**Product**
A left and a right support rail that hold a 1U network switch in a 19-inch four-post rack and adjust to the rack's depth.

**Who needs it and why**
- Switch makers pack a pair with each switch. A deep switch is too heavy to hang by its front ears alone.
- Fitters install it, often working alone.

**Must fit**
- EIA-310 racks: unit 44.45 mm; 450 mm between posts; hole columns 465.1 mm apart; holes 15.875 mm apart, 9.5 mm square or tapped M5, M6 or 10-32.
- Posts up to 25 mm deep, 620 to 770 mm apart over their outer faces.
- Switches 440 mm wide, 43.65 mm high, up to 450 mm deep and 12 kg. Their ears are screwed to the front posts through the unit's outer holes.
- Rails and switch stay within one unit.

**Use**
- One person fits each rail with a screwdriver.
- Length is set by hand with 30 N at most, and stays put while the rail is carried upright.
- A 150 N pull doesn't part the rail.
- The switch comes out at the front while the rails stay in.
- Each rail offers two M4 threads for an earth lead or cable clip.

**Strength**
- At least 15 mm of support under each side of the switch.
- At most 1.5 mm of sag with the heaviest switch, at the longest setting.
- No lasting bend from 200 N sideways, anywhere along the part that holds the switch, at the longest setting.

**Environment**
- Indoor equipment rooms. Surfaces that the switch scrapes must not rust.

**Business**
- 20,000 pairs a year.
- Factory cost at most €12 a pair, with tooling spread over three years.
- At most 1.5 kg a pair.

The designer's answer:

**What the rack leaves free**

The unit is 44.45 mm high and the switch 43.65 mm, so 0.8 mm is left for whatever lies under the switch. Sideways, the 450 mm opening less a 440 mm switch leaves 5 mm a side. Only behind the front posts and ahead of the rear ones is there more room outward.

I add a quarter to both loads, for cables and rough handling: 15 kg on the pair, or 75 N a rail, and 250 N sideways on one rail. I also take 20 mm in hand at each end of the depth range, which gives 600 to 790 mm.

**A ledge no thicker than 0.8 mm**

The switch lies on a ledge folded inward from an upright web. A 1 mm ledge would lift the tallest switch 0.2 mm into the unit above, so the main rail is 0.8 mm sheet throughout. The ledge reaches 24 mm in from the web's outer face. With a 440 mm switch pushed against one rail, the other ledge still has 19.6 mm under it. If all the weight sits on the ledge's edge, over the 416 mm that a 450 mm switch covers, the bend sees 0.18 N/mm × 23.6 mm / 0.107 mm² = 40 MPa.

Zinc-plated steel would be cheaper, but each switch scrapes along the ledge and would wear the zinc through. Stainless 430 needs no coating and, having no nickel, costs less than 304. A 15° bevel across the ledge's front end leads the switch on.

The rail is 466 mm long, which carries the full depth of the switch behind the front posts and still lets the pair close to 600 mm.

**Where the sliding member goes**

The depth is set once, so ball slides would buy smoothness that nobody uses, at a cost that €12 doesn't allow. A plain plate with a long slot, running on rivets in the web, is enough.

It could run on the web's inner or outer face. Inside, the plate and rivet heads would stand 5.15 mm toward the switch, where there are 5 mm in all. It therefore runs outside, between the posts. The price is a width of 463 mm over the two rails, so a rack with a middle post can't take them.

At each post a 2 mm step brings the plate inward, so that the neck is flush with the web's outer face. The two necks are then 446.7 mm apart over their outer faces and pass the opening with 1.65 mm a side. The ear's inner bend radius is 1.6 mm, so it clears the post's edge too.

**Stiff sideways without weight**

The extension is 2 mm S355 in its cold-forming grade. Flat, with its slot, it would have a sideways second moment of only 34.35 × 2³/12 = 23 mm⁴. Folding both long edges outward into open hems, 11 mm wide and 7.2 mm deep, gives 687 mm⁴. A flat plate would need to be 6.2 mm thick for that, and two would weigh about 1.45 kg before anything else is added.

If the hems ended with the main rail, a 200 N push at the rear pads would put 11.4 N·m on the flat plate behind them, 104 mm from the rear ear. Shared evenly by the neck at the ear and the waist at the hem ends, that is 11,400/(29.1 + 21.6) = 225 MPa at best. But the share is uneven and the hem ends concentrate it, so I'd expect a slight set from about 180 N. The hems therefore run on to 40 mm ahead of the ear, which still lets its 12 mm pin be hung on a 25 mm post.

The main rail's top edge curls over the upper hem with 0.25 mm of play. The switch's weight lies inboard and twists the rail; the curl and the rivet heads hold the two members together.

A separate rear bracket would add a die and a riveted joint, so the extension carries its own rear ear.

**Four shoulders in one slot**

The slot is 7.15 mm wide on 7 mm shoulders. The outer shoulders are 86.5 mm apart, which sets the sag from play: 0.15/86.5 × 442 × 348/790 = 0.34 mm at full length. Two shoulders only 18 mm apart would give about 1.6 mm, more than the whole allowance.

The slot's ends are the stops, 190 mm of travel apart. A 150 N pull bears on one rivet in the web with 150/(5 × 0.8) = 38 MPa.

**Holding the length by friction**

Rivets set tight on the plate would jam or rattle with a few hundredths of a millimetre of error. A clamp screw would need a tool inside the rack. Instead each shoulder is 2.65 mm long, 0.65 mm more than the plate. A 0.3 mm shim bridges the slot, and a wave washer squeezed to 0.35 mm presses it with 12 N. Four washers on two rubbing faces at a friction of 0.16 give 4 × 12 × 2 × 0.16 = 15 N. The extension weighs 3.7 N, so it stays where it is put.

**Hanging the rail single-handed**

A 3.8 mm pin on the rear ear enters the unit's middle hole from behind, square or tapped, and holds that end until its two rack screws are in. The fitter draws the rail out and swings the front ear onto its post. A flat-head rack screw in the front ear's middle slot holds it until the switch is in. The two outer rack screws then pass through the switch's ear and the rail's. The ear slots are 9.2 × 7 mm and pass M6.

**Keeping the switch off the rivets**

Eight pads on each rail, pressed 1.5 mm inward, guide the switch; they are 442 mm apart across the pair. A 450 mm switch reaches the first six. The rivet tails stand 0.6 mm at most, so the switch misses them by 0.9 mm. Four more holes near the front of the web stay empty.

**Processes at 20,000 pairs**

All sheet pieces come from progressive dies, which do the many folds and holes without handling. The main rail is handed and needs two dies. The front bracket and the extension are symmetrical about the unit's middle, so one die each serves both hands at 40,000 a year. The dies ask for one thickness per piece, rounded corners, pads with 45° walls and a round relief where each hem ends. Bracket and extension are zinc plated.

The rivets and the pin are cold headed from C10C, which is soft enough to roll or rivet over. Four hollow rivets join each front bracket to its web. Spot welding would burn the zinc, and a domed rivet head could reach past the pads.

Bought: shims, wave washers and M4 self-clinching nuts, two to each extension. The nuts sit in pressed seats, 0.3 mm below the plate's outer face, in a row between the hems, whose lips leave 19.5 mm for a cable lug or clip.

**Order of assembly**

1. Press the nuts into the extension and rivet in the pin.
2. Slide the front bracket under the curl, insert four hollow rivets and roll them over.
3. Slide the extension into the curl from the rear.
4. Add shims, wave washers and shoulder rivets, and roll the tails over.
5. Run the full travel and gauge the ears.

**Check against the brief**

- Depth 620 to 770 mm: met, 600 to 790 mm.
- Posts 25 mm deep, 450 mm apart: met, with the ear slots centred on the hole columns.
- One unit: missed under load. Unloaded, the rails stay within the unit and the tallest switch just reaches its upper line, but the ledge lies on the lower line, so any sag takes it into the unit below. With 0.7 mm of sag only 0.1 mm would be left for a ledge, so I ask the buyer: may it hang into the unit below by its sag, 0.7 mm or whatever the test shows? A full-height device hung centred there leaves only 0.4 mm, so the two could touch. The switch's ear holes sit 0.4 mm high. The rail's slots have 0.5 mm of play on an M6 screw and 1 mm on an M5, but a rail screwed on lower enters the unit below even unloaded. So the ears need a way to centre them in height, and I also ask the buyer whether the switch's own ear holes take up the 0.4 mm.
- Support of 15 mm: met, 19.6 mm behind the ledge's rounded front corner, with the ear slots centred, and 16.3 mm with both necks out against the posts.
- Adjustment within 30 N, length held: met by calculation, 15 N; friction to be tested.
- Pull of 150 N: met, 38 MPa in the web, which yields at 205 MPa or more.
- Sag of 1.5 mm: to be tested. Play gives 0.34 mm and bending about 0.2 mm; with twist I estimate 0.7 mm.
- Side push of 200 N: missed at the rear pads at full length, in the rail's curl. With the push spread over those four pads, the rear ear takes 200 × 433/790 = 110 N, and over the 39 mm to the flat waist behind the hems that makes 4.3 N·m. Even if the waist takes it all, it sees 4,300/21.6 = 199 MPa, against a yield of 355 MPa; the hem ends concentrate it, which is to be tested. In the curl I expect a slight set from about 180 N. The model below mustn't be released until the extension's front end reaches further forward to ease the curl. That reach is to be worked out, and tested together with the hems, within the 0.15 kg left. The model still has the shorter front end. Just ahead of it the main rail alone takes 200 × 357/790 × 384 = 35 N·m; the stress from that, and from a push at the front pads, must be worked out too.
- One-person fitting: to be tested.
- M4 threads: met, two nuts on each extension.
- Front removal: not shown yet. With the outer screws out, only the holding screw keeps the rail's front end in, and that screw is still open (see below). The ledges have no pull-out stop, so the fitter must hold the switch, and the fitting instructions warn of it.
- Scraped surfaces: met on the ledges and pads, which are bare stainless. A switch that enters askew can rub the zinc-plated front necks; their wear is to be tested, and if the zinc goes, the front bracket must be stainless too.
- Mass of 1.5 kg: met, about 1.35 kg.
- Cost: not costed, so €12 isn't shown; pieces, assembly and the four sheet dies, spread over 60,000 pairs, must be priced before release. The shared bracket and extension, plain slide, one-piece rear end and 430 steel serve it.

Two more weak spots. A loose rail, drawn right out and pushed sideways at its rear ear, may bend sooner than a mounted one, so the fitting instructions say to carry it closed. The holding screw stands proud under the switch's ear, by about 1.7 mm if it is M5 and 2.8 mm if it is M6, and keeps that ear from lying flat. The front ear needs a fastener that ends flush, unless the buyer confirms that the switch's ears leave the middle hole free.

design.py (build123d, millimetres) builds the pieces and their assembly, and ends with product, the parts list, where each made piece names the folder of its shop programs. Its other words: bodies: what moves as one, the first standing still; joins: how the copies of a body hold; joints: a tree, each at 0 in the pose drawn; flexible: thin and springy; stops: copies that meet at the end of a range; order: each copy with the way it comes from, and how far; show: about six seconds of the product at work; stands: false if it is held, hung or bolted down; mounted: what a wall, door or bench holds; set: formed after fitting; part_of: the larger machine; carries: the load of its use; yearly: how many are made in a year; spec: the ratings, loads, sizes and flows of such a product; tools: tool points with their payload; tolerances: datums, sizes and fits that matter, by piece.

FILE: design.py
"""1U shelf rails for a network switch: a left and a right rail, each with a sliding extension.

The sheet pieces share one frame: x runs rearward from the main rail's front end, y up from
the middle of the rack unit, z outward from the web's outer face.
"""

from math import atan2, cos, degrees, radians, sin

from build123d import *


# Ears: EIA-310 19 inch rack, 1U. With the slots 465.1 apart, the necks and their bends clear posts 450 apart
# and up to 25 deep; the curl and the hems lie between the front and the rear post.
RACK_UNIT, HEIGHT, RACK_PITCH = 44.45, 43.6, 15.875
EAR_TIP, EAR_HOLE_Z, EAR_CORNER = 16, 9.2, 2
EAR_SLOT = (9.2, 7)  # passes M5, M6 and 10-32 rack screws
EAR_HOLE, EAR_SINK = 4, 6

# Main rail. The ledge lies on the unit's lower line, and leaves the 43.65 of an EIA-310 1U chassis above it.
RAIL_T, RAIL_LENGTH, RAIL_BEND = 0.8, 466, 1
LEDGE, LEDGE_FRONT_CORNER, LEDGE_REAR_CORNER = 24, 8, 2  # flat to its corners, to stay out of the unit below
LEAD_IN_ANGLE, LEAD_IN_LAND = 15, 0.2  # a bevel across the ledge's front end lifts the switch onto it
CURL_BEND, CURL_LIP, CURL_GAP = 2.4, 1.3, 0.25  # the curl wraps the extension's upper hem, and holds it when the rail twists
WEB_HOLE, HOLE_END, HOLE_PITCH, PAIR_PITCH = 5.1, 12, 18, 68.5
PAD_TOP, PAD_CORNER, PAD_HEIGHT, PAD_BLENDS = (3.5, 13), 1, 1.5, (0.4, 0.8)
WALL_ANGLE = 45  # of every pad and seat

# Both zinc-plated plates
PLATE_T, PLATE_BEND, FLARE_BLEND = 2, 1.6, 3
STEP, STEP_ANGLE = PLATE_T, 30  # brings each neck flush with the web's outer face, clear of the post

# Front bracket
TAIL_END, TAIL_WIDTH, TAIL_CORNER = 49.5, 39.5, 4.5
FRONT_STEP_X, FRONT_FLARE, FRONT_EAR_X = -0.5, (-12.5, -17), -33.5

# Extension, closed: the ears fit posts from 600 to 790 apart
EXTENSION_X, EXTENSION_WIDTH, REAR_STEP_X, REAR_EAR_X = 163, 41.5, 540, 570.5
WAIST_FLARE, REAR_FLARE = 536.5, (546, 560)
SLOT_PLAY, TRAVEL = 0.15, 190
HEM_END, HEM_WIDTH, HEM_CORNER, HEM_RELIEF = 528.5, 11, 3, 2.2  # ends 40 ahead of the rear ear, whose pin can still be hung on a post 25 deep
HEM_BEND = PLATE_BEND
SEAT_X, SEAT_PITCH, SEAT_TOP = 476.5, 30, (12, 10)  # the seats lie in a row between the hems, behind the closed main rail
SEAT_HEIGHT, SEAT_CORNER, SEAT_BLENDS, SEAT_WALL = RAIL_T + PAD_HEIGHT, 4.5, (1, 2), 0.2

# Fasteners; pairs are (diameter, length)
RIVET_PLAY, EDGE_RADIUS = 0.1, 0.3
WASHER_BORE, SHIM_T = 7.2, 0.3  # a shim under each rivet's head bridges the slot
WAVE_T, WAVE_FREE, WAVE_HEIGHT, WAVES = 0.15, 0.65, 0.35, 3  # a wave washer, free and fitted, presses it with 12 N
HEAD, SHOULDER = (10, 2.5), (7, PLATE_T + SHIM_T + WAVE_HEIGHT)
TAIL_D, TAIL_HEAD, TAIL_BORE = WEB_HOLE - RIVET_PLAY, (7, 0.6), (2.6, 1.5)
EYELET_D, EYELET_BORE, EYELET_HEAD, EYELET_ROLL = 5.5, 4.1, 7.7, (7, 0.5)  # hollow rivets: flush outside, rolled over inside
EYELET_X, EYELET_GRID, EYELET_PLAY = 20.5, (25.5, 25), 0.2
PIN, PIN_NOSE = (3.8, 12), 1  # hangs the rear ear in the post's middle hole, square or tapped from 10-32 up, until it is screwed on
PIN_TAIL, PIN_HEAD = 2.8, (4.4, 0.8)  # riveted over behind the ear
NUT_THREAD, NUT_BODY = 4, (7.9, 2)  # M4 self-clinching; takes an earth lead or a cable clip on the outer side
NUT_SHANK = (5.4, 0.9)  # the sheet flows into its undercut

RATED_KG = 15  # on the pair; the switch, about 440 wide, lies between pads 442 apart
SIDE_LOAD = 250  # newtons, from the switch onto the pads of one rail

LEFT_AT, LEFT_TURN, LEFT_OUT = (-21, 131), -0.5, 47

# Holes
EYELET_HOLE, PIN_HOLE, SLOT_WIDTH = EYELET_D + EYELET_PLAY, PIN_TAIL + RIVET_PLAY, SHOULDER[0] + SLOT_PLAY
FRONT_HOLES = [HOLE_END + pair + hole for pair in (0, PAIR_PITCH) for hole in (0, HOLE_PITCH)]
RIVET_XS = [RAIL_LENGTH - x for x in reversed(FRONT_HOLES)]
PAD_XS = [x + HOLE_PITCH / 2 for x in FRONT_HOLES] + [x - HOLE_PITCH / 2 for x in RIVET_XS]
EYELETS = [(EYELET_X + i * EYELET_GRID[0] / 2, j * EYELET_GRID[1] / 2) for i in (-1, 1) for j in (-1, 1)]
SEATS = [(SEAT_X, 0), (SEAT_X + SEAT_PITCH, 0)]
SLOT_ENDS = (RIVET_XS[0] - TRAVEL - SHOULDER[0] / 2, RIVET_XS[-1] + SHOULDER[0] / 2)  # the two stops

# Folded sections: straight runs, and bends as (degrees, inside radius)
HEM_RADIUS = HEM_BEND + PLATE_T
HEM_ROOT = EXTENSION_WIDTH / 2 - HEM_RADIUS
HEM_FOLDS = [(180, HEM_BEND), HEM_WIDTH - HEM_RADIUS]
LEDGE_Y, LEDGE_RUN = RAIL_T - RACK_UNIT / 2, LEDGE - RAIL_T - RAIL_BEND  # the face that the switch lies on, and its width
WEB_RUN = EXTENSION_WIDTH / 2 + CURL_GAP - LEDGE_Y - 2 * RAIL_BEND
CURL_RUN = 2 * HEM_RADIUS + CURL_GAP - RAIL_BEND - CURL_BEND
RAIL_FOLDS = [LEDGE_RUN, (-90, RAIL_BEND), WEB_RUN, (90, RAIL_BEND), CURL_RUN, (90, CURL_BEND), CURL_LIP]
STEP_ARCS = 2 * PLATE_BEND + PLATE_T
STEP_RUN = (STEP - STEP_ARCS * (1 - cos(radians(STEP_ANGLE)))) / sin(radians(STEP_ANGLE))
STEP_LENGTH = STEP_ARCS * sin(radians(STEP_ANGLE)) + STEP_RUN * cos(radians(STEP_ANGLE))
EAR_BEND = PLATE_BEND + PLATE_T

# The extension's edge behind a hem: a round relief at the waist, the plate up to the step, and the neck
REAR_EDGE = [
    (HEM_END, HEM_ROOT), (HEM_END + HEM_RELIEF, HEM_ROOT - HEM_RELIEF), (WAIST_FLARE, EXTENSION_WIDTH / 2),
    (REAR_FLARE[0], EXTENSION_WIDTH / 2), (REAR_FLARE[1], HEIGHT / 2), (REAR_EAR_X, HEIGHT / 2),
]


def bracket_folds(start, step_x, ear_x):
    """From a plate's free end: the tail, the step inward, the neck, and the ear turned outward."""
    step = [(-STEP_ANGLE, PLATE_BEND), STEP_RUN, (STEP_ANGLE, PLATE_BEND)]
    neck = abs(ear_x - step_x) - STEP_LENGTH - EAR_BEND
    return [abs(step_x - start), *step, neck, (90, PLATE_BEND), EAR_TIP + STEP - EAR_BEND]


def section(start, heading, folds, thickness):
    """The section of a folded sheet, from where its middle line starts and the way it heads."""
    with BuildSketch(mode=Mode.PRIVATE) as sketch:
        with BuildLine():
            for fold in folds:
                if isinstance(fold, tuple):
                    start = JernArc(start, Vector(1, 0).rotate(Axis.Z, heading), fold[1] + thickness / 2, fold[0]) @ 1
                    heading += fold[0]
                else:
                    start = PolarLine(start, fold, heading) @ 1
        trace(line_width=thickness)
    return sketch.sketch


def emboss(sheet, face, places, top, corner, height, thickness, radii, wall=0):
    """Raises flat-topped pads from a face of the sheet, and hollows them from behind.

    radii: of the inside and outside corners; wall: how much smaller the hollow is on each side.
    """
    for plane, grow, blends, mode in ((face, height, radii, Mode.ADD), (face.offset(-thickness), height - wall, radii[::-1], Mode.SUBTRACT)):
        with BuildSketch(plane, mode=Mode.PRIVATE) as base, Locations(places):
            RectangleRounded(top[0] + 2 * grow, top[1] + 2 * grow, corner + grow)
        extrude(base.sketch, height, taper=WALL_ANGLE, mode=mode)
        root, *_, crest = sheet.edges(Select.LAST).group_by(Axis(plane.origin, plane.z_dir))
        for edges, radius in zip((root, crest), blends):
            fillet(edges, radius)


def inner_face(z):
    return Plane((0, 0, z), x_dir=(1, 0, 0), z_dir=(0, 0, -1))


def ear_face(x, way):
    """An ear's free face, centred on its middle hole; its x runs across the ear, its y along the post."""
    return Plane((x, 0, EAR_HOLE_Z), x_dir=(0, 0, -way), z_dir=(way, 0, 0))


def make_right_rail():
    with BuildPart() as rail:
        # Ledge, web, and the curl that reaches outward over the bracket and the extension
        with BuildSketch(Plane.YZ):
            add(section((LEDGE_Y - RAIL_T / 2, -LEDGE), 90, RAIL_FOLDS, RAIL_T))
        extrude(amount=RAIL_LENGTH)
        for end, radius in ((0, LEDGE_FRONT_CORNER), (-1, LEDGE_REAR_CORNER)):
            fillet(rail.edges().filter_by(Axis.Y).group_by(Axis.Z)[0].sort_by(Axis.X)[end], radius)
        # Lead-in
        with BuildSketch(inner_face(LEDGE_RUN - LEDGE)), Locations((0, RAIL_T - LEDGE_Y - LEAD_IN_LAND)):
            Rectangle(LEDGE, RAIL_T, -LEAD_IN_ANGLE, align=(Align.MIN, Align.MAX))
        extrude(amount=LEDGE_RUN, mode=Mode.SUBTRACT)
        # Pads that guide the switch clear of the rivet tails, and the rivet holes
        emboss(rail, inner_face(-RAIL_T), [(x, 0) for x in PAD_XS], PAD_TOP, PAD_CORNER, PAD_HEIGHT, RAIL_T, PAD_BLENDS)
        with Locations([(x, 0) for x in FRONT_HOLES + RIVET_XS]):
            Hole(WEB_HOLE / 2)
        with Locations(EYELETS):
            Hole(EYELET_HOLE / 2)
    return rail.part


def make_left_rail():
    return mirror(make_right_rail(), Plane.XZ)


def make_front_bracket():
    ear = ear_face(FRONT_EAR_X, -1)
    with BuildPart() as bracket:
        with BuildSketch(Plane((TAIL_END, 0, 0), x_dir=(-1, 0, 0), z_dir=(0, 1, 0))):
            add(section((0, PLATE_T / 2), 0, bracket_folds(TAIL_END, FRONT_STEP_X, FRONT_EAR_X), PLATE_T))
        extrude(amount=HEIGHT / 2, both=True)
        # Narrow tail, full-height neck
        with BuildSketch():
            with BuildLine():
                FilletPolyline((TAIL_END, 0), (TAIL_END, TAIL_WIDTH / 2), (0, TAIL_WIDTH / 2), radius=TAIL_CORNER)
                FilletPolyline(*zip((0, *FRONT_FLARE, FRONT_EAR_X), [TAIL_WIDTH / 2] * 2 + [HEIGHT / 2] * 2), radius=FLARE_BLEND)
                Line((FRONT_EAR_X, HEIGHT / 2), (FRONT_EAR_X, 0))
                mirror(about=Plane.XZ)
            make_face()
        extrude(amount=EAR_TIP, both=True, mode=Mode.INTERSECT)
        with Locations([(x, y, PLATE_T) for x, y in EYELETS]):
            CounterSinkHole(EYELET_HOLE / 2, EYELET_HEAD / 2, PLATE_T, 90)
        # Ear
        fillet(bracket.edges().filter_by(Axis.X).group_by(Axis.Z)[-1], EAR_CORNER)
        with BuildSketch(ear), GridLocations(0, RACK_PITCH, 1, 3):
            SlotOverall(*EAR_SLOT)
        extrude(amount=-PLATE_T, mode=Mode.SUBTRACT)
        with Locations(ear), GridLocations(0, RACK_PITCH, 1, 2):
            CounterSinkHole(EAR_HOLE / 2, EAR_SINK / 2, PLATE_T, 90)
    return bracket.part


def make_extension():
    """Slide and rear bracket in one sheet, the same for either hand."""
    with BuildPart() as extension:
        with BuildSketch(Plane.XZ):
            add(section((EXTENSION_X, PLATE_T / 2), 0, bracket_folds(EXTENSION_X, REAR_STEP_X, REAR_EAR_X), PLATE_T))
        extrude(amount=HEIGHT, both=True)
        # Two nut seats, level with the pads
        emboss(extension, inner_face(0), SEATS, SEAT_TOP, SEAT_CORNER, SEAT_HEIGHT, PLATE_T, SEAT_BLENDS, SEAT_WALL)
        # Outline, slot and nut holes
        with BuildSketch():
            with BuildLine():
                edge = FilletPolyline(*REAR_EDGE, radius=FLARE_BLEND)
                Polyline((EXTENSION_X, 0), (EXTENSION_X, HEM_ROOT), edge @ 0)
                Line((REAR_EAR_X, 0), edge @ 1)
                mirror(about=Plane.XZ)
            make_face()
            with Locations((sum(SLOT_ENDS) / 2, 0)):
                SlotOverall(SLOT_ENDS[1] - SLOT_ENDS[0], SLOT_WIDTH, mode=Mode.SUBTRACT)
            with Locations(SEATS):
                Circle(NUT_SHANK[0] / 2, mode=Mode.SUBTRACT)
        extrude(amount=EAR_TIP, both=True, mode=Mode.INTERSECT)
        # Both long edges are hemmed outward, and stiffen the slide against a side load
        with BuildPart(mode=Mode.PRIVATE) as hem:
            with BuildSketch(Plane.YZ.offset(EXTENSION_X)):
                add(section((HEM_ROOT, PLATE_T / 2), 0, HEM_FOLDS, PLATE_T))
            extrude(amount=HEM_END - EXTENSION_X)
            fillet(hem.edges().filter_by(Axis.Z).group_by(Axis.Y)[0], HEM_CORNER)
            mirror(about=Plane.XZ)
        add(hem.part)
        # Ear
        fillet(extension.edges().filter_by(Axis.X).group_by(Axis.Z)[-1], EAR_CORNER)
        with BuildSketch(ear_face(REAR_EAR_X, 1)):
            Circle(PIN_HOLE / 2)
            with GridLocations(0, RACK_PITCH, 1, 2):
                Circle(EAR_HOLE / 2)
            with GridLocations(0, 2 * RACK_PITCH, 1, 2):
                SlotOverall(*EAR_SLOT)
        extrude(amount=-PLATE_T, mode=Mode.SUBTRACT)
    return extension.part


def revolved(corners):
    """A round piece about z, from the corners (r, z) or (r, z, radius) of its section."""
    with BuildPart() as piece:
        with BuildSketch(Plane.XZ) as profile:
            Polygon(*[corner[:2] for corner in corners], align=None)
            for r, z, radius in (corner for corner in corners if len(corner) == 3):
                fillet(profile.vertices().sort_by_distance((r, z, 0))[0], radius)
        revolve(axis=Axis.Z)
    return piece.part


# Each rivet's section from its head to the face it seats on; the tail that is set follows in its function
SHOULDER_RIVET = [
    (0, SHOULDER[1] + HEAD[1]), (HEAD[0] / 2, SHOULDER[1] + HEAD[1], 2 * EDGE_RADIUS), (HEAD[0] / 2, SHOULDER[1], EDGE_RADIUS),
    (SHOULDER[0] / 2, SHOULDER[1]), (SHOULDER[0] / 2, 0), (TAIL_D / 2, 0),
]
HOLLOW_RIVET = [
    (EYELET_BORE / 2, PLATE_T, 3 * EDGE_RADIUS), (EYELET_HEAD / 2, PLATE_T), (EYELET_D / 2, PLATE_T - (EYELET_HEAD - EYELET_D) / 2),
]
LOCATING_PIN = [(0, PIN[1]), (PIN[0] / 2, PIN[1], PIN_NOSE), (PIN[0] / 2, 0), (PIN_TAIL / 2, 0)]


def make_shoulder_rivet():
    tip = -RAIL_T - TAIL_HEAD[1]
    roll = [(TAIL_D / 2, -RAIL_T), (TAIL_HEAD[0] / 2, -RAIL_T), (TAIL_HEAD[0] / 2, tip, EDGE_RADIUS), (TAIL_BORE[0] / 2, tip, EDGE_RADIUS)]
    return revolved([*SHOULDER_RIVET, *roll, (TAIL_BORE[0] / 2, tip + TAIL_BORE[1]), (0, tip + TAIL_BORE[1])])


def make_hollow_rivet():
    tip = -RAIL_T - EYELET_ROLL[1]
    roll = [(EYELET_D / 2, -RAIL_T), (EYELET_ROLL[0] / 2, -RAIL_T), (EYELET_ROLL[0] / 2, tip, EDGE_RADIUS), (EYELET_BORE / 2, tip, 2 * EDGE_RADIUS)]
    return revolved([*HOLLOW_RIVET, *roll])


def make_locating_pin():
    tip = -PLATE_T - PIN_HEAD[1]
    return revolved([*LOCATING_PIN, (PIN_TAIL / 2, -PLATE_T), (PIN_HEAD[0] / 2, -PLATE_T), (PIN_HEAD[0] / 2, tip, 2 * EDGE_RADIUS), (0, tip)])


def make_clinch_nut():
    with BuildPart() as nut:
        Cylinder(NUT_BODY[0] / 2, NUT_BODY[1], align=(Align.CENTER, Align.CENTER, Align.MIN))
        Cylinder(NUT_SHANK[0] / 2, NUT_SHANK[1], align=(Align.CENTER, Align.CENTER, Align.MAX))
        Hole(NUT_THREAD / 2)
    return nut.part


def make_shim():
    return revolved([(WASHER_BORE / 2, 0), (HEAD[0] / 2, 0), (HEAD[0] / 2, SHIM_T), (WASHER_BORE / 2, SHIM_T)])


def make_wave_washer():
    """At its free height, so that it reaches into the shim and the head by what it is squeezed."""
    turns, wave = [radians(angle) for angle in range(0, 360, 10)], (WAVE_FREE - WAVE_T) / 2
    rims = [Spline([(r * cos(a), r * sin(a), wave + wave * cos(WAVES * a)) for a in turns], periodic=True).edge() for r in (WASHER_BORE / 2, HEAD[0] / 2)]
    with BuildPart() as washer:
        extrude(Face.make_surface_from_curves(*rims), WAVE_T, dir=(0, 0, 1))
    return washer.part


LEFT_TILT = degrees(atan2(LEDGE - STEP, HEIGHT / 2 - LEDGE_Y))
RIGHT = Pos(0, 0, EAR_TIP) * Rot(180, 0, 0)
LEFT = Pos(*LEFT_AT) * Rot(0, 0, LEFT_TURN) * Rot(LEFT_TILT, 0, 0) * Pos(0, LEDGE_Y, LEDGE)
RAILS, SLIDES = (RIGHT, LEFT), (RIGHT, LEFT * Pos(LEFT_OUT, 0, 0))

if __name__ == "__main__":
    bracket, extension, nut = make_front_bracket(), make_extension(), make_clinch_nut()
    shoulder_rivet, hollow_rivet, pin = make_shoulder_rivet(), make_hollow_rivet(), make_locating_pin()
    shim, wave_washer = make_shim(), make_wave_washer()
    assembly = Compound(children=[
        RIGHT * make_right_rail(),  # Right rail-1
        LEFT * make_left_rail(),  # Left rail-1
        *[rail * bracket for rail in RAILS],  # Front bracket
        *[slide * extension for slide in SLIDES],  # Extension
        *[rail * Pos(x, y) * hollow_rivet for rail in RAILS for x, y in EYELETS],  # Hollow rivet
        *[rail * Pos(x, 0) * shoulder_rivet for rail in RAILS for x in RIVET_XS],  # Shoulder rivet
        *[rail * Pos(x, 0, PLATE_T) * shim for rail in RAILS for x in RIVET_XS],  # Shim
        *[rail * Pos(x, 0, PLATE_T + SHIM_T + (WAVE_HEIGHT - WAVE_FREE) / 2) * wave_washer for rail in RAILS for x in RIVET_XS],  # Wave washer
        *[slide * Pos(REAR_EAR_X - PLATE_T, 0, EAR_HOLE_Z) * Rot(0, -90, 0) * pin for slide in SLIDES],  # Locating pin
        *[slide * Pos(x, y, PLATE_T - SEAT_HEIGHT) * nut for slide in SLIDES for x, y in SEATS],  # Clinch nut
    ])

# Joins, travel, load and order of assembly are the same for each hand.
bodies, joins, joints, stops, order, carries = {"frame": []}, [], [], [], [], []
for n, hand, frame, out in ((1, "right", Plane(RIGHT), 0), (2, "left", Plane(LEFT), LEFT_OUT)):
    rail, front, slide, locator = f"{hand.title()} rail-1", f"Front bracket-{n}", f"Extension-{n}", f"Locating pin-{n}"
    eyelets, rivets, shims, washers, nuts = (
        [f"{piece}-{(n - 1) * count + k + 1}" for k in range(count)]
        for piece, count in (("Hollow rivet", 4), ("Shoulder rivet", 4), ("Shim", 4), ("Wave washer", 4), ("Clinch nut", 2))
    )
    body, joint, rearward, outward = f"{hand} extension", f"{hand} depth", frame.x_dir, frame.z_dir
    bodies["frame"] += [rail, front, *eyelets, *rivets, *shims, *washers]
    bodies[body] = [slide, locator, *nuts]
    joins += [[copy, rail, "stake"] for copy in eyelets + rivets] + [[copy, front, "stake"] for copy in eyelets]
    joins += [[locator, slide, "stake"]]
    joins += [[copy, slide, "press"] for copy in nuts]  # clinched: held by a knurl and an undercut, not by interference
    # The wave washers brake the slide, which moves at about 15 N; in the rack the screws keep the length
    joints += [{"name": joint, "type": "slide", "on": "frame", "moves": body, "at": frame.origin + rearward * RIVET_XS[-1],
                "axis": rearward, "range": [-out, TRAVEL - out], "holds_by": [washers[0], slide]}]
    stops += [{"joint": joint, "at": -out, "between": [slide, rivets[-1]]}, {"joint": joint, "at": TRAVEL - out, "between": [slide, rivets[0]]}]
    # The switch's weight bears toward the ledge, which is down once the rail is in the rack
    carries += [{"on": [rail], "newtons": RATED_KG * 10 / 2, "way": frame.y_dir * (1 if hand == "left" else -1)}]
    order += [
        {"group": body, "steps": [{"put": [slide]}, {"put": nuts, "from": outward, "travel": 10}, {"put": [locator], "from": -rearward, "travel": 10}]},
        {"put": [rail], "from": [0, 0, 1], "travel": 50},
        {"put": [front], "from": -rearward, "travel": TAIL_END + 10},
        {"put": eyelets, "from": outward, "travel": 15},
        {"put": [f"@{body}"], "from": rearward, "travel": RAIL_LENGTH - EXTENSION_X + 10},
        *[{"put": copies, "from": outward, "travel": 15} for copies in (shims, washers, rivets)],
    ]

product = {
    "name": "1U switch rack rail pair",
    "yearly": 20000,
    "pieces": {
        "Right rail": {"folder": "right_rail", "material": "stainless steel 430", "finish": "stainless steel"},
        "Left rail": {"folder": "left_rail", "material": "stainless steel 430", "finish": "stainless steel"},
        # Both plates are S355 in its cold-forming grade, S355MC, which takes these radii
        "Front bracket": {"folder": "front_bracket", "material": "structural steel S355", "finish": "zinc steel"},
        "Extension": {"folder": "extension", "material": "structural steel S355", "finish": "zinc steel"},
        "Hollow rivet": {"folder": "hollow_rivet", "material": "cold-heading steel C10C", "finish": "zinc steel", "set": True},
        "Shoulder rivet": {"folder": "shoulder_rivet", "material": "cold-heading steel C10C", "finish": "zinc steel", "set": True},
        "Locating pin": {"folder": "locating_pin", "material": "cold-heading steel C10C", "finish": "zinc steel", "set": True},
        "Clinch nut": {"bought": "CLINCH M4"},
        "Shim": {"bought": "shim ring 7.2 x 10 x 0.3, steel", "material": "spring steel", "finish": "bright steel"},
        "Wave washer": {"bought": "wave spring washer 7.2 x 10 x 0.15, for 7 mm shaft, 12 N", "material": "spring steel", "finish": "bright steel", "flexible": True},
    },
    "bodies": bodies,
    "joins": joins,
    "joints": joints,
    "stops": stops,
    "order": order,
    "carries": carries,
    "stands": False,
    "mounted": ["Front bracket-1", "Front bracket-2", "Extension-1", "Extension-2"],  # in use the posts hold all four ears
    "part_of": "19 inch four-post rack",
    "show": [
        {"move": {"right depth": TRAVEL}, "seconds": 1.5},
        {"move": {"left depth": TRAVEL - LEFT_OUT}, "seconds": 1.5},
        {"move": {"right depth": 0, "left depth": -LEFT_OUT}, "seconds": 2},
        {"move": {"left depth": 0}, "seconds": 1},
    ],
    "tolerances": {  # the shoulder's length sets the wave washer's push
        "Shoulder rivet": {"datums": [[(TAIL_D + SHOULDER[0]) / 4, 0, 0]], "features": [{"at": [(SHOULDER[0] + HEAD[0]) / 4, 0, SHOULDER[1]], "place": 0.07}]},
    },
    "spec": {
        "rated_kg": RATED_KG,
        "grams": 1350,
        "loads": [{"on": "Right rail-1", "newtons": SIDE_LOAD, "way": Plane(RIGHT).z_dir, "at": Plane(RIGHT).from_local_coords((x, 0, -SEAT_HEIGHT))} for x in (PAD_XS[0], PAD_XS[-1])],
        "mates": [["Front bracket-1", "rack 19 rail"], ["Extension-1", "rack 19 rail"]],
        # With the switch and the rack screws out, the front end swings inward off its post; the rail is then pushed back off its pin
        "swap": {"pull": -Plane(RIGHT).z_dir, "grip": "Front bracket-1", "tools": True},
    },
}
